**Kick-off: wind tunnel test rig for a four-bladed hingeless rotor with swept tips**

The rotor dynamics group needs to measure how quickly blade lag motion dies away in forward flight, before it commits to a full-size rotor. We build one rig this year.

**Rotor, fixed by the researchers:** radius 1143 mm, chord 86 mm, NACA 0012, untwisted, with the tip swept back 30° from radius 1029 mm. First lag is to lie at 0.65 to 0.85 per revolution, first flap at 1.1 to 1.25.

**Running:** 1700 rpm, 160 N m steady torque, 45 kW drive, 1600 N thrust, wind to 50 m/s, 300 running hours.

**Control from outside the tunnel**
- Shaft tilt 0 to 10° forward.
- Collective pitch over 20°, with 8° of cyclic each way anywhere in that range.
- A cyclic pitch shake of at least 1.5° each way, from 5 to 13 Hz.

**Measurement:** flap, lag and torsion moments on every blade. Thrust and hub moments are wanted for trim only.

**Site**
- The test section is 2.13 m high and 3.05 m wide. Keep the hub within 100 mm of mid-height.
- The floor opening is 650 x 940 mm, over a slab 160 mm down. The floor must close flush. A trench leaves downstream.
- The slab takes 300 kg.
- 400 V three-phase, 24 V, cooling water and oil at 140 bar are available.
- No supply lines in the airstream.

**Safety:** a stop keeps the rotor under control until it rests. If power fails, it must be at rest within 5 s.

**Service:** blades are changed in the tunnel with hand tools.

**Money and shop:** €70,000 for materials and bought parts. We are a small machining and fabrication shop. The lathe takes work up to 300 mm long, and two people will build the rig.

---

**Frequencies first**

The rotor turns at 28.3 Hz. With lag at about 0.74 per revolution, the stand feels the slow lag motion at (1 − 0.74) × 28.3 = 7.4 Hz. The stand's own modes must stay above that and off 28.3 Hz. Static loads are mild by comparison. At 50 m/s the dynamic pressure is 1.5 kPa, so even a flat plate 0.23 m wide and 1.2 m high takes about 500 N, or 300 N m about the floor.

**Tilting at the floor**

I can tilt only the head, or the whole pylon. With a pivot at the top plate, a 515 mm motor hanging below it swings its foot 89 mm inside the fairing, and the fairing must grow to suit. I tilt the whole pylon about an axis 12 mm above the floor instead. The floor slot is then only about 16 mm longer than the fairing. The price is that the tail's foot lifts clear of the floor past about 6°.

The axis is two 35 mm stubs in cast pillow blocks, which are cheap catalogue parts. A self-locking 6 kN screw jack stands in the pylon's tail. Its shortest arm, at 10°, is 284 mm, which gives 1.7 kN m.

The column is 120 x 120 x 8 square tube in S355, with its top plate and foot rib welded on. The trunnion bores and the top plate are machined after welding.

The pedestals under the blocks look wrong at first: each is milled to an I with a 7 mm web. Bending that 54 mm web with the side force 88 mm above it gives about 1.4 kN/mm. I want this softness. I estimate the first sideways mode at 15 to 23 Hz and the first fore-aft mode at 14 to 19 Hz. A stiffer foot would push the sideways mode up towards 28.3 Hz.

**A hollow shaft with the motor beside it**

A motor directly under the mast needs no belt. But a 128 mm motor won't go into the column's 104 mm inside, and it would take the place of the slip ring. So the motor hangs behind the column and drives through a 28:56 toothed belt. The rotor's 160 N m becomes 80 N m at 3400 rpm. The motor gives 125 N m, and belt pull is 80 / 0.0357 = 2.2 kN.

Mast and lower shaft together are 514 mm long, and the lathe takes 300. I split them. The mast is a 375 mm length of 30 mm hardened shafting with a 14 mm bore, bought ground to size, so its outside needs no turning. The 243 mm quill is turned and ground, carries pulley and bearings, and is shrunk on. With 0.06 mm of interference I get about 80 MPa, and over 50 mm of length that holds more than 800 N m at a friction of 0.15. Two angular contact bearings take the thrust, and a deep-groove bearing below floats.

A purpose-built rotor balance doesn't fit €70,000. Thrust and hub moments come from the flap bridges instead. Twelve blade bridges, one pitch link, mast torque and a two-axis accelerometer need at most 32 signal wires, so a 48-way slip ring is enough.

**Pitch, with a shake on top**

Actuators turning with each blade would need power through the slip ring. A swashplate keeps them still. Its parts nest: mast 30, standpipe 38, bronze slider 45, gimbal ring 58, then a 70 x 90 ball bearing. That puts the pitch links on a 52 mm radius, so every millimetre on the mast widens the whole stack.

Three 3 kN ball-screw actuators push lugs at 80 mm. I estimate 10 N m of pitching moment per blade. On the shortest horn arm, 22 mm at full pitch, that is 450 N in a link, well inside a 4.2 kN rod end.

These actuators can't do the shaking. A 2 mm stroke at 13 Hz peaks at 163 mm/s, and they run at 20. The front one therefore stands on a short hydraulic cylinder of 2 mm each way and 200 mm/s. Its 290 mm² at 140 bar gives 4 kN.

**Ten kilonewtons on each blade root**

The blade outboard of the clamp has a mass moment of about 0.32 kg m. Times (178 rad/s)², that is 10 kN.

The flexure bends in place of hinges. In steel, scaled to the same bending stiffness, it would be 0.64 as thick and see 3.8 times the bending stress for the same deflection. I choose glass-epoxy plate with most fibres lengthwise, 18 x 12 mm in the free part. It runs on in one piece as the blade's spar. Its smallest section before the skins begin to share the pull is 18 x 8, which sees 10,000 / 144 = 69 MPa of pull, against 700 MPa strength. With bending the flexure sees about 110 MPa, plus 25 MPa for each degree of flapping, over 31 million turns in 300 hours. Its fatigue life, also at the screw holes, must be worked out and proved on samples before release.

Two fitted M6 screws hold it. Taken in single shear they see 177 MPa, against about 700 for grade 12.9. They need plain shanks right through the joint, so an ordinary cap screw must never replace them.

Each pitch housing turns on needle bearings, and a roller thrust bearing takes the pull. With housing and cuff that is about 10.7 kN against 18.6 kN dynamic, or roughly 500 hours at 10° of cyclic. An M12 bolt at 55 kN holds the hardened spindle and its cap to the hub.

The blade has carbon skins of 0.5 mm with fibres at 45°, laid over patterns, on routed foam. A 5 mm brass rod in the nose brings the balance to the quarter chord. The root fairing and tip cap are printed, since eight small shapes don't justify moulds.

**Fairings, lines and building up**

For one rig I avoid hard tooling. Hub, cuffs, rings and ribs are milled, and round parts are turned. The pylon panels curve one way only, so 1.5 mm aluminium sheet can be rolled. The pod curves both ways. A hand-laid laminate costs a mould and days of work, so I form two ABS halves over patterns, with 3° of draft from the seam.

Hoses and cables run down inside the pylon, through a clamp on the base, to a panel facing the trench. Each service has its own connector size.

The base is welded and anchored first. The spindle is built on the belt case and lowered onto the column, and the motor pulley comes in through the case roof. Then come actuators, jack and pylon panels, and the pylon, too heavy for two people, is hoisted onto its pedestals by eye bolts in the case roof. Swashplate, hub, pod and floor follow, and the blades last. A blade comes off with two screws and its plug.

**Against the brief**

- Rotor outline: met in radius, chord, twist and sweep. The trailing edge is thickened to 1 mm, which the researchers must still approve.
- Lag and flap: calculated at 0.74 and 1.17 per revolution; to be tested.
- Speed, torque, power: met; 250 N m is available at the mast for the 160 asked.
- Thrust: met; the angular contact pair carries the 1600 N, and each bearing is rated above 15 kN.
- Wind: the jack holds several times the 300 N m. The ABS pod under suction is to be tested.
- 300 hours: to be tested; the thrust bearings calculate at about 500.
- Tilt: met, 0 to 10°.
- Collective and cyclic: met. The slider gives about 27° of collective. Blade pitch may run from −14 to 24°, which leaves 9° of cyclic at both ends of a −5 to 15° range.
- Shake: met on stroke and speed, at least 1.8° each way up to 15 Hz. At both ends of the collective range, cyclic and shake together must stay within the 9°. The 8° and 1.5° asked make 9.5°, so pitch must run from −14.5 to 24.5°; the clearance of horn and link there has to be worked out.
- Blade moments: met, three bridges a blade.
- Hub height: met, 78 mm above mid-height upright and 61 mm at full tilt, within the 100. The rotor leaves 0.38 m to each side wall.
- Floor: missed in part. The panels fit the opening at 640 x 930 mm and lie flush at 160 mm, but the pillow blocks stand about 57 mm through them, with the stubs and tilt encoder beside them, and at 10° the pylon's tail leaves a gap of up to 35 mm above the slot. Before release the pylon's panels must reach at least 36 mm lower at the tail (35 / cos 10°), clear of the cables. The buyer must also say whether the blocks may stay, under low covers, as sinking them 57 mm would use up the pedestals' 54 mm webs.
- Mass: about 240 kg of the slab's 300, an estimate; to be weighed.
- Supply lines: met. Thin gauge leads at the rotor stay in the air.
- Stop: the inverter brakes while the actuators hold trim. On power loss, 80 N m at the mast stops about 1 kg m² in 2.2 s of the 5 allowed; to be tested. The brake must be chosen for the 16 kJ of such a stop.
- Blade change: met for a blade already fitted to its cuff. A new blade's screw holes must first be reamed together with the cuff and clamp plate.
- Budget: not costed; materials and bought parts must be priced before release. The catalogue bearings and jack, the missing balance and the formed pod serve it.

Some weak spots stay open. The first modes lie inside the run-up range, so the rotor must pass 800 to 1400 rpm without dwelling. The pedestal webs must never be packed or braced. Before release the inverter must bar 800 to 1400 rpm at the rotor, which is 1600 to 2800 at the motor, as a set speed, and a vibration switch on the top plate must trip the stop if the stand resonates anyway. A shake test on the real floor comes before the first run. My upper estimate of 23 Hz is 1380 rpm, hardly clear of 1400, so the barred range must then be reset to end a tenth beyond the modes found. The 13 Hz shake comes within a tenth of my lowest fore-aft estimate, 14 Hz. That mode must be worked out with the jack's stiffness, and a stiffer jack chosen if it falls there. The model still lacks the wider pitch range, the lower tail panels, the covers over the pillow blocks, the vibration switch and the barred speed range.

design.py (build123d, millimetres) builds the pieces and their assembly, and ends with product, the parts list, where each made piece names the folder of its shop programs. Its other words: bodies: what moves as one, the first standing still; joins: how the copies of a body hold; joints: a tree, each at 0 in the pose drawn; loops: pins that close a linkage; couples: gears, screws, belts and cables; cables: drawn only; order: each copy with the way it comes from, and how far; show: about six seconds of the product at work; stands: false if it is held, hung or bolted down; mounted: what a wall, door or bench holds; carries: the load of its use; yearly: how many are made in a year; spec: the ratings, loads, sizes and flows of such a product; drives: what moves each axis; tools: tool points with their payload; tolerances: datums, sizes and fits that matter, by piece. Part 1 of 4:

FILE: design.py
"""Wind tunnel rig with a four-bladed hingeless swept-tip rotor.

Heights named _Z run along the shaft from the tilt axis, y runs downstream, and radii of the rotor run from the shaft.
"""
import math
from bisect import bisect
from functools import cache
from itertools import accumulate

from build123d import *


TILT, AZIMUTH, BLADE_PITCH = 6, 31.5, 3
TILT_MOST = 10
AXIS_Z = 172  # tilt axis above the underside of the base

# Base, under the tunnel floor
BASE_W, BASE_FRONT, BASE_REAR, BASE_T = 620, -320, 590, 15
ANCHORS = [(x, y) for x in (-215, 215) for y in (-260, -125, 125, 500)]  # M16
RAIL_W, RAIL_H, RAIL_WALL, RAIL_X = 40, 140, 4, 280
END_T, END_INSET = 8, 10
PEDESTAL_W, PEDESTAL_L = 50, 170
PEDESTAL_HEAD, PEDESTAL_FOOT, PEDESTAL_WEB_T, PEDESTAL_FILLET = 40, 15, 7, 4
POWER_X, SIGNAL_X, FLUID_X = (60, 105, 150, 195), (-60, -110, -160), (-215, 10)
SOCKET_Z, FLUID_Z = 70, (40, 100)
BEARER_T, BEARER_H, BEARER_LEG, BEARER_END, BEARERS_Y = 6, 50, 18, 105, (-170, 170, 390)
EARTH_SCREWS, RIB_EARTH_Y = [(172, 490), (10, -64)], -70
CABLE_BAR_Y, CABLE_BAR_T, CABLE_BAR_H, CABLE_BAR_ENDS, CABLE_SQUEEZE = 410, 15, 20, (-256, 226), 0.6
CABLE_BAR_SCREWS = (-248, -188, -92, 44, 128, 216)
GROOVES = {"oil 1": (-230, 10), "oil 2": (-212, 10), "slip ring": (-160, 10), "brake": (-140, 5), "loom": (-124, 9), "jack": (-108, 7), "tilt": (-78, 5), "azimuth": (-67, 5),
           "resolver": (-55, 7), "coolant 1": (-36, 12), "coolant 2": (-16, 12), **{f"power {k}": (x, 11) for k, x in enumerate(POWER_X, 1)}}  # x, cable diameter

# Floor panels
FLOOR_T, FLOOR_X, FLOOR_FRONT, FLOOR_REAR, FLOOR_GAP = 5, 320, -330, 600, 9
FLOOR_Z = BASE_T + RAIL_H
FLOOR_SCREWS_Y = [-290 + 170 * k for k in range(6)]

# Tilt axis: pillow blocks UCP207 on 35 mm stubs
BLOCK_X, BLOCK_H, BLOCK_BOLTS, BLOCK_FOOT, BLOCK_HUB, BLOCK_SEAT, BLOCK_RING = 171, 47.6, 127, 18, 45.4, 72, 46.1
GRUB_Z, GRUB_ANGLES = 7, (-60, 60)
BLOCK_DOWELS, BLOCK_DOWEL_DEPTH = [(18, 47), (-18, -47)], 12  # reamed through each foot once the axis is set square
PEDESTAL_H = AXIS_Z - BLOCK_H - BASE_T
PEDESTAL_WEB_H = PEDESTAL_H - PEDESTAL_HEAD - PEDESTAL_FOOT
PEDESTAL_WEB_DROP = PEDESTAL_HEAD + PEDESTAL_WEB_H / 2
STUB_D, STUB_L, STUB_BOSS_D, STUB_BOSS_L, STUB_FLANGE_D, STUB_FLANGE_T, STUB_PILOT_D, STUB_PCD = 35, 130, 52, 38, 86, 17, 40, 68
TILT_ENCODER_X, TILT_ENCODER_L, TILT_ENCODER_TAB = 106, 36, 64
JACK_Y, JACK_FOOT_Z, JACK_TOP_Z, TAB_T, TAB_R, JACK_FORK_W = 300, -90, 530, 6, 16, 28
JACK_BOLT, JACK_EYE_D, JACK_BALL_D, JACK_BALL_W = 10, 19, 16, 9  # GE10 spherical bearings

# Tilting frame
COLUMN_W, COLUMN_WALL, COLUMN_Z = 120, 8, -50
HATCH_W, HATCH_H, HATCH_Z = 70, 170, 465  # the slip ring and the azimuth encoder come out through it
FOOT_RIB_T, DIAPHRAGM_T, DIAPHRAGM_H = 8, 12, 96
PLATE_Z, PLATE_T, PLATE_FRONT, PLATE_REAR = 563, 12, -175, 345
CASE_Z = PLATE_Z + PLATE_T
CASE_X, CASE_FRONT, CASE_REAR, CASE_H, CASE_ROOF, CASE_ROOM_X, CASE_ROOM_REAR = 94, -86, 228, 92, 16, 78, 215
DECK_Z = CASE_Z + CASE_H
CASE_SCREWS = [(x, y) for x in (-86, 86) for y in (-70, -30, 70, 135, 200)]
CASE_DOWELS, LIFTING_HOLES = [(-86, 35), (86, 168)], [(-66, 72), (66, 72)]
WINDOW_Y, WINDOW_Z, WINDOW_L, WINDOW_H, COVER_L, COVER_H, COVER_T = 105, 623, 90, 44, 118, 60, 2
COVER_SCREWS = [(y, z) for y in (-52, 52) for z in (-22, 22)]
PULLEY_HOLE_D, LID_D, LID_PCD = 86, 108, 98
HOSE_X, LOOM_HOLE, GROMMET_D = 44, (-36, 258), 28

# Belt drive 2:1, 8M x 50 with 80 teeth
BELT_PITCH, BELT_W, BELT_BACK, BELT_LAND = 8, 50, 1.55, 0.69
MAST_TEETH, MOTOR_TEETH, MOTOR_Y = 56, 28, 147.7
PULLEY_Z, PULLEY_H, MOTOR_HUB_H = 590, 58, 42
MOTOR_D, MOTOR_L, MOTOR_FLANGE, MOTOR_FLANGE_T, MOTOR_BOLTS, MOTOR_PILOT_D, MOTOR_SHAFT_D = 128, 515, 124, 12, 102, 80, 28
MOTOR_PLATE_T, TENSION_X, TENSION_TRAVEL = 12, 25, 4
KEY_W, KEY_H, KEY_SEAT, KEY_HUB, MOTOR_KEY_L, MAST_KEY_L = 8, 7, 4, 3.3, 32, 50  # DIN 6885 A

# Spindle
MAST_D, MAST_BORE, MAST_Z, MAST_TOP, MAST_THREAD_L = 30, 14, 730, 1105, 26
PULLEY_KEY_Z, HUB_KEY_Z, DIMPLE_D = 620, 1077, 5
BEARING_BORE, BEARING_D, BEARING_B, LOWER_BEARING_D, LOWER_BEARING_B = 40, 68, 15, 80, 18  # 7008 and 6208
LOWER_BEARING_Z, UPPER_BEARING_Z, SHIM_T = 662, 782, 0.5
QUILL_Z, QUILL_SHOULDER, QUILL_TOP, QUILL_COLLAR_D = PULLEY_Z + 1, PULLEY_Z + PULLEY_H, 834, 49
QUILL_WAIST, QUILL_WAIST_D, QUILL_DRILL, QUILL_DRILL_Z = (LOWER_BEARING_Z + LOWER_BEARING_B + 2, UPPER_BEARING_Z - 2), 39.6, 21, 695
SHRINK_FREE, NUT_DRAW = (770, 818), 1.5  # no shrink under the angular bearings; the seat ends so far inside the lower one
HOUSING_D, HOUSING_TOP, HOUSING_FLANGE_D, HOUSING_FLANGE_T, HOUSING_PILOT_D, HOUSING_PCD, CAP_PCD = 90, 820, 124, 12, 88, 106, 79
PIPE_D, PIPE_BORE, PIPE_FLANGE_T, BELL_D, BELL_TOP, PIPE_TOP = 38, 32, 8, 69, 842, 942
GUIDE_R, GUIDE_D, GUIDE_L, GUIDE_SEAT = 29.5, 6, 35, 13  # the hardened pin that keeps the swashplate from turning
END_SCREW_BORE, END_SCREW_HEAD, END_SCREW_L, END_SCREW_RELIEF, STEM_D, STEM_L, STEM_LOCK_R = 9, 7, 22, 4, 20, 62, 19
ENCODER_Z, ENCODER_H, SLIP_RING_Z, SLIP_RING_H, STATOR_D = 548, 28, 425, 115, 58
TORQUE_SCREWS_Z, TORQUE_PIN_Z, TORQUE_ARM_T = (562, 520, 445), 482, 8

# Swashplate
SWASH_Z, COLLECTIVE, CYCLIC = 920, 8, 10
SLIDER_D, SLIDER_TOP = 45, 8
SLIDER_Z = BELL_TOP + COLLECTIVE - SWASH_Z
GIMBAL_BORE, GIMBAL_D, GIMBAL_H, PIVOT_D, PIVOT_L, PIVOT_TIP = 49, 58, 16, 10, 5.4, 8
SWASH_BORE, SWASH_BEARING_D, SWASH_BEARING_B, SWASH_BEARING_Z = 70, 90, 10, -23  # 61814
SWASH_SHOULDER_D, NECK_GROOVE_Z, NECK_TOP = 75, 6.5, 11
DISC_D, DISC_T, LUG_R, LUG_Z, LUG_W, LUG_GAP = 128, 16, 80, -36, 25, 13
LUG_ANGLES = (0, 180, 270)
RING_D, RING_BORE, POST_R, POST_W, SPACER_T = 102, 78, 46, 12, 2
LINK_ANGLES, SCISSOR_ANGLES = (-45, 45, 135, 225), (90, 270)
SCISSOR_Z, SCISSOR_ROOT_R, SCISSOR_T, SCISSOR_PIN, SCISSOR_FORK = 970, 28, 10, 4, 10.5
COLLAR_D, COLLAR_BOSSES, COLLAR_H, UPPER_W, LOWER_W, LOWER_L = 42, 46, 12, 24, 36, 27
BUSH_D, BUSH_L, BUSH_OVERSIZE = 5.5, 6, 0.03  # ISO 3547: a wrapped bush is made oversize for an H6 seat, and runs on an h6 pin
ROD_ENDS = {5: (8, 6, 18, 11.11, 33, 20), 6: (9, 6.75, 20, 12.7, 36, 22)}  # ball width, eye width, eye, ball, length, thread
LINK_R = POST_R + SPACER_T + ROD_ENDS[5][0] / 2
LINK_D, LINK_L, LINK_THREAD_L, LINK_FLATS, LINK_FLATS_L = 8, 142, 14, 7, 12
CLEVIS_H, CLEVIS_W, CLEVIS_FOOT, CLEVIS_SCREWS, CLEVIS_EAR = 18, 20, 6, 42, 6
ACTUATOR_STROKE, EXCITER_Y, EXCITER_STROKE, EXCITER_SCREWS = 20, -120, 2, 28
GAUGED_LINK, LINK_GAUGE_L, LINK_TIES, MAST_GAUGE_L = 4, 104, 7, 16

# Hub
HUB_Z, HUB_W, HUB_H, HUB_PCD, HUB_SPIGOT_D = 1131, 52, 50, 52, 41
FLANGE_Z, FLANGE_D, FLANGE_BODY_D, FLANGE_T, LIP_BORE, LIP_T = 1050, 64, 44, 10, 16.5, 4
FLANGE_TOP = HUB_Z - HUB_H / 2
GRIP_R, GRIP_D, GRIP_BAND_D, GRIP_BANDS = 29, 46, 52, ((52, 60), (63, 70))
INNER_NEEDLE_R, SPINDLE_D, INNER_NEEDLE_D, INNER_NEEDLE_L = 29.5, 25, 32, 18  # HK2518-RS
LIP_R, THRUST_R, THRUST_BORE, THRUST_D, THRUST_H, THRUST_WASHER_T = 48, 54, 20, 35, 10, 2.75  # 81104
OUTER_NEEDLE_R, SPINDLE_CAP_D, OUTER_NEEDLE_D, OUTER_NEEDLE_L = 66, 30, 37, 16  # HK3016
PILOT_D, PILOT_L, SPINDLE_COLLAR_D, SPINDLE_BORE, SPINDLE_END = 22, 6, 34, 12.5, 67.5
TIE_D, TIE_L, TIE_SEAT, LOCK_PIN_D, LOCK_PIN_L, LOCK_PIN_R = 12, 65, 72.5, 4, 36, 11.5
CUFF_R, CUFF_END, CUFF_W, CUFF_TOP, CUFF_BOTTOM, CUFF_SEAT, CUFF_SPIGOT_L = 85, 122, 50, 20, -20, 116, 2
CUFF_SCREWS = [(y, z) for y in (-19, 19) for z in (-14, 14)]
CLAMP_R, CLAMP_SCREWS_R = 91, (101, 115)
CLAMP_SCREW_D, CLAMP_SCREW_L, CLAMP_SHANK_L = 6, 55, 42  # fitted, in holes reamed H7
HORN_BALL, HORN_WING_R = (37, -36, -21), 62
HUB_BOARD_D, HUB_POSTS_R, BOARD_T, STANDOFF_H, CAP_D, CAP_T = 62, 20, 1.6, 10, 50, 4
JUNCTION_W, JUNCTION_L, JUNCTION_Y = 120, 90, 140
JUNCTION_INLET, JUNCTION_OUTLETS = (-26, 33), [(x, -27) for x in (-39, -13, 13, 39)]
GAUGE_PLUG_R, SENSOR_PLUG_R, HARNESS_PLUG_R, HARNESS_HOLE_D = 24, 27, 13.5, 10
JUNCTION_HOLES = [(x, y) for x in (-54, 54) for y in (-39, 39)]

# Blade: NACA 0012, untwisted, pitch axis at the quarter chord
ROTOR_R, CHORD, THICKNESS, TRAILING_EDGE = 1143, 86, 0.12, 1.0  # blunt trailing edge
KINK_R, SWEEP = 1029, 30
FLEXURE_W, FLEXURE_T, FLEXURE_END, ROOT_T, ROOT_BLEND = 18, 12, 245, 15, 20
SPAR_R, SPAR_T, SPAR_W, SPAR_TAPER = 290, 8, 6, (400, 540)  # the flexure runs on to the kink as the spar
SHELL_R, SKIN_T, GLUE, GAUGE_R, GAUGE_L = 360, 0.5, 0.05, 168, 37
ROOT_ROWS = [(FLEXURE_END, 12, -13, 8), (262, 14, -19, 7.6), (290, 18, -46, 6.4), (315, 20.5, -63, 5.5)]  # radius, nose, tail, half depth
CORE_R, CORE_FRONT, CORE_REAR, CORE_PLAY = 390, 12.5, -59.5, 0.1
TIP_CAP_T, TIP_CAP_FRONT, TRIM_BOSS_L, TRIM_BOSS_W, TRIM_DEPTH = 4, 19.5, 24, 12, 18
WEIGHT_D, WEIGHT_Y, WEIGHT_R, WEIGHT_END, WEIGHT_BEND = 5, 16.4, 365, 1137, 15  # balances the section at its quarter chord, out to the tip

# Pod: station, bottom, top, half width, fullness
POD_ROWS = [(-215, 596, 748, 20, 3), (-211, 570, 785, 46, 4), (-201, 555, 808, 67, 5), (-177, 547, 836, 90, 5.5), (-135, 544, 857, 107, 6),
            (-75, 542, 870, 115, 6), (20, 541, 872, 115, 6), (200, 539, 870, 112, 5.5), (350, 538, 862, 106, 5), (500, 537, 847, 97, 4.5),
            (650, 537, 826, 85, 4), (760, 541, 801, 70, 3.5), (830, 556, 771, 52, 3), (865, 590, 735, 30, 2.6), (876, 630, 700, 10, 2)]
POD_WALL, POD_DRAFT, POD_SEAM = 3.15, 3, 0.3
MAST_HOLE_R, NOTCH_R, NOTCH_W, NOTCH_Z = 72, 102, 52, 846
KEEL_T, FRAME_T, KEEL_PLAY, RIB_PLAY = 12, 10, 0.3, 0.2
FRAME_Y, MID_FRAME_Y, TAIL_FRAME_Y = CASE_FRONT - FRAME_T / 2, CASE_REAR + FRAME_T / 2, 695
NOSE_SCREWS_Z, BROW_SCREWS_Y = (608, 670, 732, 787), (-176, -125)
SPINE_SCREWS_Y, BELLY_SCREWS_Y = [262 + 62 * k for k in range(7)], (530, 592, 654)
ROOF_SCREW_X, SHOULDER_SCREW_Z, POD_WASHER_T = 60, 845, 1.2
SIDE_SCREWS_Z = (662, 725, 788)
MID_SCREWS_Z, TAIL_SCREWS_Z, KEEL_END_SCREWS_Z = (675, 742, 810), (600, 685, 770), (620, 750)
FRAME_SCREWS = [(x, z) for x in (-50, 50) for z in (605, 645)]
NOSE_KEEL_SCREWS_Y, TAIL_KEEL_SCREWS_Y = (-166, -152), (252, 333)

# Pylon: the middle line of a panel as (radius, angle, straight after it), from the flat at the nose
PYLON_NOSE, PYLON_FLAT, PYLON_T, PYLON_TOP = -204, 14, 1.5, 559
PYLON_ARCS = [(38, 57, 3), (150, 22, 3), (700, 11, 3), (1560, 15, 40), (14, 75, None)]
PYLON_Z = COLUMN_Z - FOOT_RIB_T
SEAM_SCREWS_Z, SEAM_SCREW_X = [-3 + 66 * k for k in range(9)], 7
RIBS_Z, RIB_T, RIB_SCREWS_Y, RIB_BOLTS_X, RIB_WEB = (195, 459), 10, (-167, -93), 22, 14
FOOT_SCREWS_Y = (-93, 150, 330)
HEAD_RIB_Y, HEAD_RIB_T, HEAD_SCREWS_Y, HEAD_SCREW_Z = 280, 15, (310, 390), 553
HEAD_RIB_Z, HEAD_RIB_BOLTS = PLATE_Z - HEAD_RIB_T, [(x, y) for x in (-24, 24) for y in (292, 332)]
NOSE_BAR_W, NOSE_BAR_T, TAIL_BAR_T, BOSS_SLOT = 25, 10, 14, 56

# Metric threads: pitch, clearance hole, cap head, hexagon key, nut across flats
METRIC = {3: (0.5, 3.4, 5.5, 2.5, 5.5), 4: (0.7, 4.5, 7, 3, 7), 5: (0.8, 5.5, 8.5, 4, 8), 6: (1, 6.6, 10, 5, 10), 8: (1.25, 9, 13, 6, 13),
          10: (1.5, 11, 16, 8, 16), 12: (1.75, 13.5, 18, 10, 18), 14: (2, 15.5, 21, 12, 21), 16: (2, 17.5, 24, 14, 24)}
LEAD_IN, PIN_PRESS, PIN_PLAY = 0.5, 0.02, 0.03  # holes for dowel pins are reamed so much under and over
UP, DOWN = (Align.CENTER, Align.CENTER, Align.MIN), (Align.CENTER, Align.CENTER, Align.MAX)
X, Y, Z = Vector(1, 0, 0), Vector(0, 1, 0), Vector(0, 0, 1)


# ---------------------------------------------------------------- features used by many pieces

def aim(origin, z_dir, x_dir=None):
    return Location(Plane(origin, x_dir=x_dir, z_dir=z_dir))


def circle_of(d, count, start=0):
    return [(d / 2 * math.cos(a), d / 2 * math.sin(a)) for a in (math.radians(start + 360 * k / count) for k in range(count))]


def drilled(d, depth):
    Cylinder(d / 2, depth, align=DOWN, mode=Mode.SUBTRACT)


def tapped(d, depth, blind=True):
    drilled(d, depth)
    if blind:
        drilled(d - METRIC[d][0], depth + 3 * METRIC[d][0])


def countersunk(d, depth):
    """Takes an ISO 10642 head."""
    rim, hole = 1.12 * d, METRIC[d][1] / 2
    CounterSinkHole(hole, rim, depth, counter_sink_angle=90)


def half_section(*points):
    """The section of a round piece, from (diameter, z) corners."""
    with BuildSketch(Plane.XZ) as section:
        Polygon(*[(d / 2, z) for d, z in points], align=None)
    return section.sketch


def ring_section(bore, d, z0, z1, edge=0.3):
    e = 2 * edge
    return half_section((bore + e, z0), (d - e, z0), (d, z0 + edge), (d, z1 - edge), (d - e, z1), (bore + e, z1), (bore, z1 - edge), (bore, z0 + edge))


def keyway(bore, length):
    with Locations((bore / 4 + KEY_HUB / 2, 0, 0)):
        Box(bore / 2 + KEY_HUB, KEY_W, 2 * length, mode=Mode.SUBTRACT)


def key_seat(d, z, length):
    with BuildSketch(Plane.YZ.offset(d / 2 - KEY_SEAT)) as seat:
        with Locations((0, z)):
            SlotOverall(length, KEY_W, rotation=90)
    return seat.sketch


def thread_relief(d, low, high):
    with BuildSketch(Plane.XZ) as groove:
        with Locations((d / 2 + 3, (low + high) / 2)):
            RectangleRounded(6, high - low, 1)
    return groove.sketch


def corners(sketch, *points):
    return [sketch.vertices().sort_by_distance((*p, 0))[0] for p in points]


# ---------------------------------------------------------------- pylon fairing

def pylon_line(out=0.0):
    """Corners of a panel's line, so far outside its middle: (point, heading, girth), alternately starting a straight and an arc."""
    point, heading, girth = Vector(POD_SEAM, PYLON_NOSE), 0.0, 0.0
    found, straight = [(point, heading, girth)], PYLON_FLAT - POD_SEAM
    for radius, angle, after in [*PYLON_ARCS, (0, 0, 0)]:
        straight = point.X - POD_SEAM if straight is None else straight
        point, girth = point + X.rotate(Axis.Z, heading) * straight, girth + straight
        found.append((point, heading, girth))
        if radius:
            point += (Y.rotate(Axis.Z, heading) - Y.rotate(Axis.Z, heading + angle)) * radius
            heading, girth, straight = heading + angle, girth + radius * math.radians(angle), after
            found.append((point, heading, girth))
    return [(p - Y.rotate(Axis.Z, h) * out, h, g) for p, h, g in found]


def pylon_point(girth, out=0.0):
    """The point so far round from the nose, and the outward direction there."""
    line = pylon_line()
    k = min(bisect([g for _, _, g in line], girth), len(line) - 1) - 1
    (point, heading, start), (_, end_heading, end) = line[k], line[k + 1]
    turned = heading + (end_heading - heading) * (girth - start) / (end - start)
    if k % 2:
        point = point + (Y.rotate(Axis.Z, heading) - Y.rotate(Axis.Z, turned)) * PYLON_ARCS[k // 2][0]
    else:
        point = point + X.rotate(Axis.Z, heading) * (girth - start)
    outward = -Y.rotate(Axis.Z, turned)
    return point + outward * out, outward


@cache
def girth_at(y):
    low, high = 0.0, pylon_line()[-1][2]
    while high - low > 1e-4:
        middle = (low + high) / 2
        low, high = (middle, high) if pylon_point(middle)[0].Y < y else (low, middle)
    return low


def pylon_edges(out):
    line = pylon_line(out)
    return [Edge.make_tangent_arc(a, X.rotate(Axis.Z, h), b) if k % 2 else Edge.make_line(a, b) for k, ((a, h, _), (b, _, _)) in enumerate(zip(line, line[1:]))]


def pylon_section(out):
    right = pylon_edges(out)
    across = [Edge.make_line(p, (-p.X, p.Y)) for p in (right[0] @ 0, right[-1] @ 1)]
    face = Face(Wire([*right, *across, *(e.mirror(Plane.YZ) for e in right)]))
    return face if face.normal_at().Z > 0 else -face


TAIL_GIRTH = (pylon_line()[8][2] + pylon_line()[9][2]) / 2
TAIL_BAR_Y = pylon_point(TAIL_GIRTH, -PYLON_T / 2)[0].Y
NOSE_BAR_Y = PYLON_NOSE + PYLON_T / 2 + NOSE_BAR_T / 2
INSIDE_PYLON = -PYLON_T / 2 - RIB_PLAY
PANEL_SCREWS = [*((g, z) for g in (SEAM_SCREW_X - POD_SEAM, TAIL_GIRTH) for z in SEAM_SCREWS_Z),
                *((girth_at(y), z) for y in RIB_SCREWS_Y for z in RIBS_Z), *((girth_at(y), PYLON_Z + FOOT_RIB_T / 2) for y in FOOT_SCREWS_Y),
                *((girth_at(y), HEAD_SCREW_Z) for y in HEAD_SCREWS_Y)]


def on_pylon(girth, z, out, side=1):
    point, outward = pylon_point(girth, out)
    return aim((side * point.X, point.Y, z), (side * outward.X, outward.Y, 0))


def make_right_panel():
    outer, inner = pylon_edges(PYLON_T / 2), pylon_edges(-PYLON_T / 2)
    with BuildPart() as panel:
        wall = Face(Wire([*outer, *inner, Edge.make_line(outer[0] @ 0, inner[0] @ 0), Edge.make_line(outer[-1] @ 1, inner[-1] @ 1)]))
        extrude(Pos(0, 0, PYLON_Z) * wall, PYLON_TOP - PYLON_Z, dir=Z)
        with BuildSketch(Plane.YZ):  # slot round the trunnion
            with Locations((0, PYLON_Z)):
                SlotCenterToCenter(-2 * PYLON_Z, BOSS_SLOT, rotation=90)
        extrude(amount=COLUMN_W, mode=Mode.SUBTRACT)
        with Locations(*[on_pylon(g, z, 2) for g, z in PANEL_SCREWS]):
            drilled(METRIC[4][1], 4)
    return panel.part


def make_left_panel():
    return mirror(make_right_panel(), Plane.YZ)


def make_nose_bar():
    with BuildPart() as bar:
        Box(NOSE_BAR_W, NOSE_BAR_T, PYLON_TOP - COLUMN_Z, align=UP)
        with Locations(*[aim((x, -NOSE_BAR_T / 2, z - COLUMN_Z), -Y) for x in (-SEAM_SCREW_X, SEAM_SCREW_X) for z in SEAM_SCREWS_Z]):
            tapped(4, NOSE_BAR_T, blind=False)
        with Locations(aim((0, 0, 0), -Z)):
            tapped(5, 12)
    return bar.part


def tail_bar_outline():
    point, outward = pylon_point(TAIL_GIRTH, -PYLON_T / 2)
    taper = TAIL_BAR_T / 2 * outward.Y / outward.X
    return [(point.X + taper, -TAIL_BAR_T / 2), (point.X - taper, TAIL_BAR_T / 2), (taper - point.X, TAIL_BAR_T / 2), (-point.X - taper, -TAIL_BAR_T / 2)]


def make_tail_bar():
    with BuildPart() as bar:
        with BuildSketch():
            Polygon(*tail_bar_outline(), align=None)
        extrude(amount=HEAD_RIB_Z - COLUMN_Z)
        with Locations(*[Pos(0, -TAIL_BAR_Y, -COLUMN_Z) * on_pylon(TAIL_GIRTH, z, -PYLON_T / 2, side) for side in (1, -1) for z in SEAM_SCREWS_Z]):
            tapped(4, 8)
        with Locations(aim((0, 0, 0), -Z), (0, 0, HEAD_RIB_Z - COLUMN_Z)):
            tapped(5, 12)
    return bar.part


def make_nose_rib():
    back, front = -COLUMN_W / 2, RIB_SCREWS_Y[0] - 12
    with BuildPart() as rib:
        with BuildSketch():
            add(pylon_section(INSIDE_PYLON))
            with Locations((0, (back + front) / 2)):
                Rectangle(2 * COLUMN_W, back - front, mode=Mode.INTERSECT)
            with BuildSketch(mode=Mode.SUBTRACT) as bay:  # open to the front, for the driver and the hoses
                Polygon((-32, front - 1), (32, front - 1), (56, -115), (56, back - RIB_WEB), (-56, back - RIB_WEB), (-56, -115), align=None)
                fillet(bay.vertices().sort_by(Axis.Y)[2:], 10)
        extrude(amount=RIB_T)
        with Locations(*[aim((x, back, RIB_T / 2), Y) for x in (-RIB_BOLTS_X, RIB_BOLTS_X)]):
            drilled(METRIC[5][1], RIB_WEB)
        with Locations(*[on_pylon(girth_at(y), RIB_T / 2, INSIDE_PYLON, side) for side in (1, -1) for y in RIB_SCREWS_Y]):
            tapped(4, 8)
    return rib.part


def make_head_rib():  # ties the tail of the panels and the tail bar to the top plate
    with BuildPart() as rib:
        with BuildSketch():
            add(pylon_section(INSIDE_PYLON))
            with Locations((0, HEAD_RIB_Y)):
                Rectangle(2 * COLUMN_W, 2 * COLUMN_W, align=(Align.CENTER, Align.MIN), mode=Mode.INTERSECT)
                SlotOverall(2 * (PLATE_REAR - HEAD_RIB_Y), 24, rotation=90, mode=Mode.SUBTRACT)  # round the jack's lug
        extrude(amount=HEAD_RIB_T)
        with Locations(*[(x, y, HEAD_RIB_T) for x, y in [*HEAD_RIB_BOLTS, (0, TAIL_BAR_Y)]]):
            drilled(METRIC[5][1], HEAD_RIB_T)
        with Locations(*[on_pylon(girth_at(y), HEAD_SCREW_Z - HEAD_RIB_Z, INSIDE_PYLON, side) for side in (1, -1) for y in HEAD_SCREWS_Y]):
            tapped(4, 8)
    return rib.part


def make_foot_rib():
    with BuildPart() as rib:
        with BuildSketch():
            add(pylon_section(INSIDE_PYLON))
            Circle(42, mode=Mode.SUBTRACT)
            for y, w, l in ((-128, 84, 96), (155, 104, 150), (JACK_Y + 16, 58, 132)):  # hoses, motor leads, jack
                with Locations((0, y)):
                    RectangleRounded(w, l, 10, mode=Mode.SUBTRACT)
            with Locations((0, NOSE_BAR_Y), (0, TAIL_BAR_Y)):
                Circle(METRIC[6][1] / 2, mode=Mode.SUBTRACT)
        extrude(amount=FOOT_RIB_T)
        with Locations(*[on_pylon(girth_at(y), FOOT_RIB_T / 2, INSIDE_PYLON, side) for side in (1, -1) for y in FOOT_SCREWS_Y]):
            tapped(4, 8)
        with Locations((0, RIB_EARTH_Y, FOOT_RIB_T)):
            tapped(6, FOOT_RIB_T, blind=False)
    return rib.part


# ---------------------------------------------------------------- pod

def pod_curve(y, bottom, top, half, power, lean, thin):
    """The right half of a full oval that leans in from the seam for draft, drawn in by so much at bottom, top and side."""
    middle, high = (bottom + top) / 2, (top - bottom) / 2
    lean = min(lean * half, 0.6 * high)
    turns = [k * math.pi / 400 for k in range(401)]
    rise = [abs(math.sin(t)) ** (2 / power) if 0 < k < 400 else 0 for k, t in enumerate(turns)]
    fine = [Vector(half * r, y, middle + (high - lean * r) * math.copysign(abs(math.cos(t)) ** (2 / power), math.cos(t))) for t, r in zip(turns, rise)]
    run = [0, *accumulate((b - a).length for a, b in zip(fine, fine[1:]))]
    points = [fine[0] - Z * thin[1]]
    for k in range(1, 16):
        i = bisect(run, run[-1] * k / 16) - 1
        ahead = (fine[i + 1] - fine[i]).normalized()
        inward = Y.cross(ahead)
        points.append(fine[i] + ahead * (run[-1] * k / 16 - run[i]) + inward * (thin[2] * inward.X ** 2 + thin[inward.Z < 0] * inward.Z ** 2))
    ways = [Vector(side * half, 0, -lean).normalized() * (run[-1] / 16) for side in (1, -1)]
    return Edge.make_spline([*points, fine[-1] + Z * thin[0]], ways, parameters=list(range(17)), scale=False)


def even_rows(rows, count=48):
    """Rows at even steps, on curves that pass through the given ones and never overshoot them."""
    steps = [math.hypot(b[0] - a[0], 2 * max(abs(v - u) for u, v in zip(a[1:4], b[1:4]))) for a, b in zip(rows, rows[1:])]
    rates = [[(v - u) / h for u, v in zip(a, b)] for a, b, h in zip(rows, rows[1:], steps)]
    slopes = [rates[0], *([2 * p * q / (p + q) if p * q > 0 else 0 for p, q in zip(a, b)] for a, b in zip(rates, rates[1:])), rates[-1]]
    found = []
    for i in range(count):
        s, k = i * sum(steps) / (count - 1), 0
        while k < len(steps) - 1 and s > steps[k]:
            s, k = s - steps[k], k + 1
        t, h = s / steps[k], steps[k]
        found.append([(1 + 2 * t) * (1 - t) ** 2 * a + t * (1 - t) ** 2 * h * p + t * t * (3 - 2 * t) * b + t * t * (t - 1) * h * q
                      for a, b, p, q in zip(rows[k], rows[k + 1], slopes[k], slopes[k + 1])])
    return found


def pod_curves(wall):
    rows, curves = even_rows(POD_ROWS), []
    for k, (y, bottom, top, half, power) in enumerate(rows):
        a, b = rows[max(k - 1, 0)], rows[min(k + 1, len(rows) - 1)]
        slopes = [abs(b[i] - a[i]) / (b[0] - a[0]) for i in (1, 2, 3)]
        along = wall if k in (0, len(rows) - 1) else wall * slopes[2] / math.hypot(1, slopes[2])
        thin = [max(wall * math.hypot(1, s) - along * s, 0) for s in slopes]
        lean = math.tan(math.radians(POD_DRAFT)) * min(math.hypot(1, max(slopes[:2])), 4)
        curves.append(pod_curve(y + math.copysign(along, -y), bottom, top, half, power, lean, thin))
    return curves


@cache
def pod_body(wall):
    """The pod's outer body, or the room that lies one wall inside it."""
    return Solid.make_loft([Wire([curve, curve.mirror(Plane.YZ)]) for curve in pod_curves(wall)])


def on_pod(start, way):
    """The place on the outside of the pod that a ray from within meets, with z outward."""
    point, normal = max(pod_body(0).find_intersection_points(Axis(start, way)), key=lambda hit: hit[0].dot(way))
    normal = normal * math.copysign(1, normal.dot(way))
    if start[0] == POD_SEAM:
        point, normal = Vector(0, point.Y, point.Z), Vector(0, normal.Y, normal.Z).normalized()
    return aim(point, normal)


@cache
def pod_screws():
    """Screws into the nose keel, the tail keel, and the right and left top of the front frame."""
    nose = [*(on_pod((POD_SEAM, 0, z), -Y) for z in NOSE_SCREWS_Z), *(on_pod((POD_SEAM, y, 700), Z) for y in BROW_SCREWS_Y)]
    tail = [*(on_pod((POD_SEAM, y, 700), Z) for y in SPINE_SCREWS_Y), *(on_pod((POD_SEAM, y, 700), -Z) for y in BELLY_SCREWS_Y)]
    return nose, tail, *([on_pod((x, FRAME_Y - 1.5, 700), Z)] for x in (ROOF_SCREW_X, -ROOF_SCREW_X))


@cache
def side_screws(side):
    """The screws that hold one half of the pod against suction: into the front, the middle and the tail frame."""
    rows = [[on_pod((side, y, z), side * X) for z in heights] for y, heights in ((FRAME_Y, SIDE_SCREWS_Z), (MID_FRAME_Y, MID_SCREWS_Z), (TAIL_FRAME_Y + 2, TAIL_SCREWS_Z))]
    rows[0].append(on_pod((side, FRAME_Y - 1.5, SHOULDER_SCREW_Z), side * X))
    return rows


def mast_opening():
    with BuildSketch(Plane.XY.offset(NOTCH_Z)) as opening:
        Circle(MAST_HOLE_R)
        for angle in LUG_ANGLES:
            with Locations(Rot(0, 0, angle) * Pos(NOTCH_R / 2, 0)):
                RectangleRounded(NOTCH_R, NOTCH_W, 6)
    return opening.sketch


@cache
def make_right_pod_half():
    nose, tail, side, _ = pod_screws()
    with BuildPart() as half:
        add(pod_body(0))
        add(pod_body(POD_WALL), mode=Mode.SUBTRACT)
        split(bisect_by=Plane.YZ.offset(POD_SEAM))
        extrude(mast_opening(), 50, dir=Z, mode=Mode.SUBTRACT)
        extrude(Pos(0, 0, PYLON_TOP + 3) * pylon_section(PYLON_T / 2 + 1), 50, dir=-Z, mode=Mode.SUBTRACT)
        with Locations(*[place * Pos(0, 0, 1) for place in sum(side_screws(1), nose + tail + side)]):
            drilled(METRIC[5][1], POD_WALL + 3)
    return half.part


def make_left_pod_half():
    return mirror(make_right_pod_half(), Plane.YZ)


def pod_room(plane):
    """The room inside the pod where a plane cuts it, a little short of the wall, in that plane's coordinates."""
    cut = plane.to_local_coords(pod_body(POD_WALL).intersect(Face.make_rect(4000, 4000, plane)).face()).outer_wire()
    points = [cut @ (k / 320) for k in range(320)]
    middle = sum(points, Vector()) / len(points)
    inward = [(b - a).normalized().cross(Z) for a, b in zip(points[-1:] + points, points[1:] + points[:1])]
    face = Face(Wire([Edge.make_spline([p + n * math.copysign(KEEL_PLAY, n.dot(middle - p)) for p, n in zip(points, inward)], periodic=True)]))
    return face if face.normal_at().Z > 0 else -face


def behind_skin(places):
    return [place * Pos(0, 0, -POD_WALL + 1.5) for place in places]


def make_nose_keel():
    with BuildPart() as keel:
        with BuildSketch(Plane.YZ):
            add(pod_room(Plane.YZ.offset(KEEL_T / 2)))
            with BuildSketch(mode=Mode.INTERSECT) as keep:
                Polygon((-230, CASE_Z), (-145, CASE_Z), (-145, 600), (-184, 625), (-184, 775), (-155, 815), (-110, 836), (-110, 880), (-230, 880), align=None)
                fillet(corners(keep, (-184, 625), (-184, 775), (-155, 815)), 20)
        extrude(amount=KEEL_T / 2, both=True)
        with Locations(*behind_skin(pod_screws()[0])):
            tapped(5, 13)
        with Locations(*[aim((0, y, CASE_Z), -Z) for y in NOSE_KEEL_SCREWS_Y]):
            tapped(5, 15)
    return keel.part


def make_tail_keel():
    front, end = MID_FRAME_Y + FRAME_T / 2 + 2, TAIL_FRAME_Y - FRAME_T / 2
    windows = [((266, 605), (345, 605), (266, 795)), ((296, 836), (382, 612), (440, 824)), ((420, 600), (560, 572), (480, 790)), ((510, 816), (600, 575), (660, 575), (660, 795))]
    with BuildPart() as keel:
        with BuildSketch(Plane.YZ):
            add(pod_room(Plane.YZ.offset(KEEL_T / 2)))
            Polygon((front, CASE_Z), (470, CASE_Z), (505, 530), (end, 530), (end, 880), (front, 880), align=None, mode=Mode.INTERSECT)
            with BuildSketch(mode=Mode.SUBTRACT) as holes:
                for window in windows:
                    Polygon(*window, align=None)
                fillet(holes.vertices(), 10)
        extrude(amount=KEEL_T / 2, both=True)
        with Locations(*behind_skin(pod_screws()[1])):
            tapped(5, 13)
        with Locations(*[aim((0, y, CASE_Z), -Z) for y in TAIL_KEEL_SCREWS_Y], *[aim((0, end, z), Y) for z in KEEL_END_SCREWS_Z]):
            tapped(6, 15)
    return keel.part


def make_pod_frame():
    front = Plane.XZ.offset(FRAME_T - CASE_FRONT)
    with BuildPart() as frame:
        with BuildSketch(front):
            add(pod_room(front))
            Polygon((-130, 590), (130, 590), (130, 880), (-130, 880), align=None, mode=Mode.INTERSECT)
            with BuildSketch(mode=Mode.SUBTRACT) as bay:
                Polygon((-84, 660), (84, 660), (84, 812), (62, 840), (48, 840), (48, 890), (-48, 890), (-48, 840), (-62, 840), (-84, 812), align=None)
                fillet(corners(bay, (-84, 660), (84, 660), (-84, 812), (84, 812)), 15)
            with Locations(*FRAME_SCREWS):
                Circle(METRIC[6][1] / 2, mode=Mode.SUBTRACT)
        extrude(amount=-FRAME_T)
        with Locations(*behind_skin(pod_screws()[2] + pod_screws()[3] + side_screws(1)[0] + side_screws(-1)[0])):
            tapped(5, 13)
    return frame.part


def make_mid_frame():
    rear = Plane.XZ.offset(-MID_FRAME_Y - FRAME_T / 2)
    with BuildPart() as frame:
        with BuildSketch(rear):
            add(pod_room(rear))
            Polygon((-130, 590), (130, 590), (130, 825), (-130, 825), align=None, mode=Mode.INTERSECT)
            with Locations((0, 760)):
                RectangleRounded(160, 200, 15, mode=Mode.SUBTRACT)
            with Locations(*FRAME_SCREWS):
                Circle(METRIC[6][1] / 2, mode=Mode.SUBTRACT)
        extrude(amount=FRAME_T)
        with Locations(*behind_skin(side_screws(1)[1] + side_screws(-1)[1])):
            tapped(5, 13)
    return frame.part


def make_tail_frame():
    rear = Plane.XZ.offset(-TAIL_FRAME_Y - FRAME_T / 2)
    with BuildPart() as frame:
        with BuildSketch(rear):
            add(pod_room(rear))
            with Locations((-31, 678), (31, 678)):
                RectangleRounded(36, 190, 15, mode=Mode.SUBTRACT)
            with Locations(*[(0, z) for z in KEEL_END_SCREWS_Z]):
                Circle(METRIC[6][1] / 2, mode=Mode.SUBTRACT)
        extrude(amount=FRAME_T)
        with Locations(*behind_skin(side_screws(1)[2] + side_screws(-1)[2])):
            tapped(5, 13)
    return frame.part


# ---------------------------------------------------------------- base and floor

def make_base_plate():
    with BuildPart() as plate:
        with BuildSketch():
            with Locations((0, (BASE_FRONT + BASE_REAR) / 2)):
                RectangleRounded(BASE_W, BASE_REAR - BASE_FRONT, 10)
            with Locations(*ANCHORS):
                Circle(9, mode=Mode.SUBTRACT)
        extrude(amount=BASE_T)
        with Locations(*[(x, y, BASE_T) for x, y in EARTH_SCREWS], *[(x, CABLE_BAR_Y, BASE_T) for x in CABLE_BAR_SCREWS]):
            tapped(6, BASE_T, blind=False)
    return plate.part


def make_floor_bearer():
    reach = RAIL_X - RAIL_W / 2 - BEARER_END
    with BuildPart() as bearer:
        with BuildSketch() as outline:
            Polygon((0, 0), (BEARER_LEG, 0), (BEARER_LEG, RAIL_H - BEARER_H), (reach, RAIL_H - BEARER_H / 2), (reach, RAIL_H), (0, RAIL_H), align=None)
            fillet(corners(outline, (BEARER_LEG, RAIL_H - BEARER_H), (reach, RAIL_H - BEARER_H / 2)), 10)
        extrude(amount=BEARER_T)
    return bearer.part


def make_cable_bar():  # two of them squeeze every cable and hose between the tilting pylon and the sockets
    left, right = CABLE_BAR_ENDS
    with BuildPart() as bar:
        with BuildSketch():
            with Locations(((left + right) / 2, -CABLE_BAR_H / 2)):
                RectangleRounded(right - left, CABLE_BAR_H, 2)
            for x, d in GROOVES.values():
                with Locations((x, 0)):
                    Circle((d - CABLE_SQUEEZE) / 2, mode=Mode.SUBTRACT)
        extrude(amount=CABLE_BAR_T)
        with Locations(*[aim((x, 0, CABLE_BAR_T / 2), Y) for x in CABLE_BAR_SCREWS]):
            drilled(METRIC[6][1], CABLE_BAR_H)
    return bar.part


RAIL_FRONT, RAIL_REAR = BASE_FRONT + END_INSET, BASE_REAR - END_INSET
END_W = 2 * RAIL_X - RAIL_W


def make_side_rail():
    with BuildPart() as rail:
        with BuildSketch(Plane.XZ.offset(-RAIL_REAR)):
            RectangleRounded(RAIL_W, RAIL_H, 2 * RAIL_WALL)
            RectangleRounded(RAIL_W - 2 * RAIL_WALL, RAIL_H - 2 * RAIL_WALL, RAIL_WALL, mode=Mode.SUBTRACT)
        extrude(amount=RAIL_REAR - RAIL_FRONT)
        with Locations(*[(0, y, RAIL_H / 2) for y in FLOOR_SCREWS_Y]):
            tapped(4, RAIL_WALL, blind=False)
    return rail.part


def make_front_wall():
    with BuildPart() as wall:
        with BuildSketch():
            Rectangle(END_W, RAIL_H, align=(Align.CENTER, Align.MIN))
        extrude(amount=END_T)
    return wall.part


# Each service has a size of its own, so that none mates with another; all threads are x 1.5
SOCKET_NAMES = {20: "Power socket", 18: "Signal socket", 22: "Drive socket", 25: "Bridge socket", 14: "Oil coupling", 16: "Fluid coupling"}
SOCKETS = {20: [(x, SOCKET_Z) for x in POWER_X], **{d: [(x, SOCKET_Z)] for d, x in zip((18, 22, 25), SIGNAL_X)}, **{d: [(x, z) for z in FLUID_Z] for d, x in zip((14, 16), FLUID_X)}}


def make_connector_panel():
    with BuildPart() as panel:
        add(make_front_wall())
        for d, places in SOCKETS.items():
            with Locations(*[(x, y, END_T) for x, y in places]):
                drilled(d, END_T)
    return panel.part


TAB_DROP = TILT_ENCODER_TAB - BLOCK_H


def make_pedestal():  # its web gives sideways, which keeps the stand's first sideways mode well below the rotor's speed
    with BuildPart() as pedestal:
        Box(PEDESTAL_W, PEDESTAL_L, PEDESTAL_H, align=DOWN)
        with BuildSketch(Plane.XZ):
            with Locations(*[(side * (PEDESTAL_W + PEDESTAL_WEB_T) / 2, -PEDESTAL_WEB_DROP) for side in (-1, 1)]):
                RectangleRounded(PEDESTAL_W, PEDESTAL_WEB_H, PEDESTAL_FILLET)
        extrude(amount=PEDESTAL_L / 2, both=True, mode=Mode.SUBTRACT)
        with Locations((0, -BLOCK_BOLTS / 2), (0, BLOCK_BOLTS / 2)):
            tapped(14, 26)
        with Locations(*BLOCK_DOWELS):
            drilled(6 - PIN_PRESS, BLOCK_DOWEL_DEPTH)
        with Locations(aim((PEDESTAL_W / 2, 0, -TAB_DROP), X)):
            tapped(5, 12)
    return pedestal.part


def jack_tab(height, width):
    with BuildPart() as tab:
        with BuildSketch():
            Circle(TAB_R)
            Polygon((-TAB_R, 0), (-TAB_R, -TAB_R), (-width / 2, -height), (width / 2, -height), (TAB_R, -TAB_R), (TAB_R, 0), align=None)
            Circle((JACK_EYE_D - PIN_PRESS) / 2, mode=Mode.SUBTRACT)
        extrude(amount=TAB_T)
    return tab.part


def make_jack_foot():
    return jack_tab(AXIS_Z + JACK_FOOT_Z - BASE_T, 90)


def make_jack_lug():
    return jack_tab(PLATE_Z - JACK_TOP_Z, 44)


def floor_panel(side, stub_slot):
    with BuildPart() as panel:
        with BuildSketch():
            with Locations((side * (FLOOR_X + POD_SEAM) / 2, (FLOOR_FRONT + FLOOR_REAR) / 2)):
                Rectangle(FLOOR_X - POD_SEAM, FLOOR_REAR - FLOOR_FRONT)
            with Locations((0, FLOOR_GAP / 2)):  # the tail swings aft as the shaft tilts
                add(pylon_section(FLOOR_GAP), mode=Mode.SUBTRACT)
            with Locations((side * BLOCK_X / 2, 0)):
                Rectangle(BLOCK_X, stub_slot, mode=Mode.SUBTRACT)
            with Locations((side * (BLOCK_X + 1), 0)):
                RectangleRounded(40, 104, 3, mode=Mode.SUBTRACT)
        extrude(amount=FLOOR_T)
        with Locations(*[(side * RAIL_X, y, FLOOR_T) for y in FLOOR_SCREWS_Y]):
            countersunk(4, FLOOR_T)
    return panel.part


def make_right_floor_panel():
    return floor_panel(1, 56)


def make_left_floor_panel():
    return floor_panel(-1, 68)


# ---------------------------------------------------------------- tilting frame

STUB_SCREWS = circle_of(STUB_PCD, 6)


def make_column():
    with BuildPart() as column:
        with BuildSketch(Plane.XY.offset(COLUMN_Z)):
            RectangleRounded(COLUMN_W, COLUMN_W, 2 * COLUMN_WALL)
            RectangleRounded(COLUMN_W - 2 * COLUMN_WALL, COLUMN_W - 2 * COLUMN_WALL, COLUMN_WALL, mode=Mode.SUBTRACT)
        extrude(amount=PLATE_Z - COLUMN_Z)
        with Locations(*[aim(way * COLUMN_W / 2, way, Y) for way in (X, -X)]):
            drilled(STUB_PILOT_D, COLUMN_WALL)
            with Locations(*STUB_SCREWS):
                tapped(8, COLUMN_WALL, blind=False)
        with Locations(*[aim((x, -COLUMN_W / 2, z), -Y) for x in (-RIB_BOLTS_X, RIB_BOLTS_X) for z in RIBS_Z]):
            tapped(5, COLUMN_WALL, blind=False)
        with Locations(aim((0, -COLUMN_W / 2, TORQUE_PIN_Z), -Y)):
            tapped(6, COLUMN_WALL, blind=False)
        with Locations(*[aim((0, -COLUMN_W / 2, z), -Y) for z in TORQUE_SCREWS_Z[1:]]):  # for the key
            drilled(9, COLUMN_WALL)
        with BuildSketch(Plane.YZ):
            with Locations((0, HATCH_Z)):
                RectangleRounded(HATCH_W, HATCH_H, 20)
        extrude(amount=COLUMN_W, mode=Mode.SUBTRACT)
    return column.part


def make_diaphragm():  # welded across the column between the trunnions, so that their moment doesn't dish its walls
    width = COLUMN_W - 2 * COLUMN_WALL - 0.2
    with BuildPart() as plate:
        with BuildSketch():
            Rectangle(width, DIAPHRAGM_H)
            with Locations((-width / 2, 0), (width / 2, 0)):  # room for the boring bar
                RectangleRounded(2 * DIAPHRAGM_T, STUB_PILOT_D + 4, 6, mode=Mode.SUBTRACT)
        extrude(amount=DIAPHRAGM_T)
    return plate.part

def make_trunnion():
    pilot = STUB_PILOT_D - 0.05
    with BuildPart() as stub:
        revolve(half_section((0, -6), (pilot - 2, -6), (pilot, -5), (pilot, 0), (STUB_FLANGE_D, 0), (STUB_FLANGE_D, STUB_FLANGE_T - 1), (STUB_FLANGE_D - 2, STUB_FLANGE_T),
                             (STUB_BOSS_D, STUB_FLANGE_T), (STUB_BOSS_D, STUB_BOSS_L - 2), (STUB_BOSS_D - 4, STUB_BOSS_L), (STUB_D + 4, STUB_BOSS_L), (STUB_D, STUB_BOSS_L + 2),
                             (STUB_D, STUB_L - 1), (STUB_D - 2, STUB_L), (0, STUB_L)))
        with Locations(*[(x, y, STUB_FLANGE_T) for x, y in STUB_SCREWS]):
            drilled(METRIC[8][1], STUB_FLANGE_T)
            drilled(14, 8)
    return stub.part


MOTOR_SCREWS = [(x * MOTOR_BOLTS / 2, y * MOTOR_BOLTS / 2) for x in (-1, 1) for y in (-1, 1)]
EXCITER_HOLES = [(x * EXCITER_SCREWS / 2, y * EXCITER_SCREWS / 2) for x in (-1, 1) for y in (-1, 1)]
HOSE_HOLES = [(-HOSE_X, EXCITER_Y), (HOSE_X, EXCITER_Y)]


def make_top_plate():  # faced after welding, parallel to the trunnions' bore
    with BuildPart() as plate:
        with BuildSketch() as outline:
            Polygon((-40, PLATE_FRONT), (40, PLATE_FRONT), (72, -130), (CASE_X, CASE_FRONT), (CASE_X, CASE_ROOM_REAR), (42, PLATE_REAR),
                    (-42, PLATE_REAR), (-CASE_X, CASE_ROOM_REAR), (-CASE_X, CASE_FRONT), (-72, -130), align=None)
            fillet(outline.vertices(), 10)
            Circle(46, mode=Mode.SUBTRACT)
            with Locations(*HOSE_HOLES, LOOM_HOLE):
                Circle(GROMMET_D / 2, mode=Mode.SUBTRACT)
            with Locations((0, MOTOR_Y)):  # slots for tightening the belt
                SlotCenterToCenter(2 * TENSION_TRAVEL, MOTOR_PILOT_D + 0.6, rotation=90, mode=Mode.SUBTRACT)
                with Locations(*MOTOR_SCREWS):
                    SlotCenterToCenter(2 * TENSION_TRAVEL, 11, rotation=90, mode=Mode.SUBTRACT)
        extrude(amount=PLATE_T)
        with Locations(*[aim((x, y, 0), -Z) for x, y in CASE_SCREWS]):
            countersunk(6, PLATE_T)
        with Locations((0, 0, PLATE_T)):
            with Locations(*CASE_DOWELS):
                drilled(6 - PIN_PRESS, PLATE_T)
            with Locations(*[(x, EXCITER_Y + y) for x, y in EXCITER_HOLES], *[(0, y) for y in NOSE_KEEL_SCREWS_Y]):
                drilled(METRIC[5][1], PLATE_T)
            with Locations(*[(0, y) for y in TAIL_KEEL_SCREWS_Y]):
                drilled(METRIC[6][1], PLATE_T)
            with Locations(*HEAD_RIB_BOLTS):
                tapped(5, PLATE_T, blind=False)
    return plate.part


HOUSING_SCREWS, CAP_SCREWS, LID_SCREWS = circle_of(HOUSING_PCD, 6, 30), circle_of(CAP_PCD, 6), circle_of(LID_PCD, 4, 45)
ENCODER_SCREW_Z = ENCODER_Z + ENCODER_H + 4
CLEVIS_HOLES = [(x, y * CLEVIS_SCREWS / 2) for x in (LUG_R, -LUG_R) for y in (-1, 1)]
WINDOWS = [aim(way * CASE_X + Vector(0, WINDOW_Y, WINDOW_Z - CASE_Z), way, Y) for way in (X, -X)]


def make_belt_case():
    with BuildPart() as case:
        with BuildSketch():
            with Locations((0, (CASE_FRONT + CASE_REAR) / 2)):
                RectangleRounded(2 * CASE_X, CASE_REAR - CASE_FRONT, 10)
        extrude(amount=CASE_H)
        with BuildSketch() as room:
            Circle(CASE_ROOM_X)
            Rectangle(2 * CASE_ROOM_X, CASE_ROOM_REAR, align=(Align.CENTER, Align.MIN))
            fillet(room.vertices().group_by(Axis.Y)[-1], 13)
        extrude(amount=CASE_H - CASE_ROOF, mode=Mode.SUBTRACT)
        with BuildSketch(*map(Plane, WINDOWS)):  # to guide the belt and try its tension
            RectangleRounded(WINDOW_L, WINDOW_H, 8)
        extrude(amount=CASE_ROOM_X - CASE_X, mode=Mode.SUBTRACT)
        with Locations(*[window * Pos(y, z) for window in WINDOWS for y, z in COVER_SCREWS]):
            tapped(4, 8)
        with Locations((0, 0, CASE_H)):
            drilled(HOUSING_PILOT_D, CASE_ROOF)
            with Locations(*HOUSING_SCREWS):
                tapped(8, CASE_ROOF, blind=False)
            with Locations((0, MOTOR_Y)):  # the motor's pulley comes in from above, into the belt
                drilled(PULLEY_HOLE_D, CASE_ROOF)
                with Locations(*LID_SCREWS):
                    tapped(4, 8)
            with Locations(*LIFTING_HOLES):  # for eye bolts, over the pylon's centre of mass
                tapped(10, CASE_ROOF, blind=False)
            with Locations(*CLEVIS_HOLES):
                tapped(5, 12)
            with Locations(*[(x, JUNCTION_Y + y) for x, y in JUNCTION_HOLES]):
                tapped(3, 8)
        with Locations(*[aim((x, y, 0), -Z) for x, y in CASE_SCREWS]):
            tapped(6, 17)
        with Locations(*[aim((x, y, 0), -Z) for x, y in CASE_DOWELS]):
            drilled(6 + PIN_PLAY, 12)
        with Locations(*[aim((x, CASE_FRONT, z - CASE_Z), -Y) for x, z in FRAME_SCREWS]):
            tapped(6, 12)
        with Locations(*[aim((x, CASE_REAR, z - CASE_Z), Y) for x, z in FRAME_SCREWS]):
            tapped(6, CASE_REAR - CASE_ROOM_REAR, blind=False)
        with Locations(aim((CASE_X, 0, ENCODER_SCREW_Z - CASE_Z), X)):  # for the key of the azimuth encoder's set screw
            drilled(5, CASE_X - CASE_ROOM_X + 1)
        with Locations(aim((TENSION_X, CASE_REAR, MOTOR_PLATE_T / 2), Y)):
            drilled(METRIC[6][1], CASE_REAR - CASE_ROOM_REAR)
    return case.part


def make_belt_cover():  # its slots let the belt's heat out and no finger in
    with BuildPart() as cover:
        with BuildSketch():
            RectangleRounded(COVER_L, COVER_H, 6)
            with GridLocations(8, 0, 10, 1):
                SlotOverall(WINDOW_H - 6, 4, rotation=90, mode=Mode.SUBTRACT)
            with Locations(*COVER_SCREWS):
                Circle(METRIC[4][1] / 2, mode=Mode.SUBTRACT)
        extrude(amount=COVER_T)
    return cover.part


def make_pulley_lid():
    with BuildPart() as lid:
        with BuildSketch():
            Circle(LID_D / 2)
            with Locations(*LID_SCREWS):
                Circle(METRIC[4][1] / 2, mode=Mode.SUBTRACT)
        extrude(amount=COVER_T)
    return lid.part


def make_motor_plate():
    with BuildPart() as plate:
        with BuildSketch():
            RectangleRounded(MOTOR_FLANGE, MOTOR_FLANGE, 10)
            Circle(25, mode=Mode.SUBTRACT)
        extrude(amount=MOTOR_PLATE_T)
        with Locations(*[(x, y, MOTOR_PLATE_T) for x, y in MOTOR_SCREWS]):
            tapped(8, MOTOR_PLATE_T, blind=False)
        with Locations(aim((TENSION_X, MOTOR_FLANGE / 2, MOTOR_PLATE_T / 2), Y)):
            tapped(6, 18)
    return plate.part


# ---------------------------------------------------------------- spindle

BEARINGS_TOP = UPPER_BEARING_Z + 2 * BEARING_B
LOWER_SEAT_D, UPPER_SEAT_D = LOWER_BEARING_D + 0.01, BEARING_D + 0.01  # H6: the lower ring floats, the upper two are clamped
LOWER_SEAT_TOP, UPPER_SEAT_Z = LOWER_BEARING_Z + LOWER_BEARING_B + 2 - DECK_Z, UPPER_BEARING_Z - SHIM_T - DECK_Z
SHRINK_D, QUILL_SEAT_D, PULLEY_SEAT_D = MAST_D - 0.06, BEARING_BORE + 0.01, MAST_D  # bearing seats k5


def make_spindle_housing():
    top, low, high, pilot = HOUSING_TOP - DECK_Z, LOWER_SEAT_TOP, UPPER_SEAT_Z, HOUSING_PILOT_D - 0.1
    with BuildPart() as housing:
        revolve(half_section((LOWER_BEARING_D + 1, -10), (pilot - 2, -10), (pilot, -9), (pilot, 0), (HOUSING_FLANGE_D, 0), (HOUSING_FLANGE_D, HOUSING_FLANGE_T - 1),
                             (HOUSING_FLANGE_D - 2, HOUSING_FLANGE_T), (HOUSING_D, HOUSING_FLANGE_T), (HOUSING_D, top - 0.5), (HOUSING_D - 1, top), (BEARING_D + 1, top),
                             (UPPER_SEAT_D, top - 0.5), (UPPER_SEAT_D, high), (62, high), (62, low), (LOWER_SEAT_D, low), (LOWER_SEAT_D, -9.5)))
        with Locations(*[(x, y, HOUSING_FLANGE_T) for x, y in HOUSING_SCREWS]):
            drilled(METRIC[8][1], HOUSING_FLANGE_T)
        with Locations(*[(x, y, top) for x, y in CAP_SCREWS]):
            tapped(5, 12)
    return housing.part


def make_quill():  # the mast's lower half, with pulley and bearings; a piece of its own because the lathe takes 300 mm
    shoulder, seat, collar, top, floor = (z - QUILL_Z for z in (QUILL_SHOULDER, LOWER_BEARING_Z + NUT_DRAW, BEARINGS_TOP, QUILL_TOP, MAST_Z))
    waist = [z - QUILL_Z for z in QUILL_WAIST]
    (low, high), free, drill_end = (z - QUILL_Z for z in SHRINK_FREE), MAST_D + 0.4, QUILL_DRILL_Z - QUILL_Z
    outside = [(PULLEY_SEAT_D - 1, 0), (PULLEY_SEAT_D, 0.5), (PULLEY_SEAT_D, shoulder), (BEARING_BORE - 2.4, shoulder), (BEARING_BORE, shoulder + 1.2), (BEARING_BORE, seat - 4),
               (37.7, seat - 4), (37.7, seat), (QUILL_SEAT_D, seat), (QUILL_SEAT_D, waist[0]), (QUILL_WAIST_D, waist[0] + 2), (QUILL_WAIST_D, waist[1] - 2), (QUILL_SEAT_D, waist[1]),
               (QUILL_SEAT_D, collar), (QUILL_COLLAR_D, collar), (QUILL_COLLAR_D, top - 0.5), (QUILL_COLLAR_D - 1, top)]
    inside = [(SHRINK_D + 1, top), (SHRINK_D, top - 1), (SHRINK_D, high), (free, high), (free, low), (SHRINK_D, low), (SHRINK_D, floor + 3.15), (free, floor + 3.15), (free, floor),
              (QUILL_DRILL, floor), (QUILL_DRILL, drill_end), (MAST_BORE, drill_end - 0.3 * (QUILL_DRILL - MAST_BORE)), (MAST_BORE, 0)]  # the mast stops on the floor of this bore
    with BuildPart() as quill:
        revolve(half_section(*outside, *inside))
        with Locations(aim((0, 0, 0), -Z)):
            tapped(16, MAST_THREAD_L, blind=False)
        extrude(key_seat(PULLEY_SEAT_D, PULLEY_KEY_Z - QUILL_Z, MAST_KEY_L), KEY_H, mode=Mode.SUBTRACT)
    return quill.part


def make_bearing_spacer():
    with BuildPart() as spacer:
        revolve(ring_section(BEARING_BORE + 0.2, 47, 0, UPPER_BEARING_Z - LOWER_BEARING_Z - LOWER_BEARING_B))
    return spacer.part
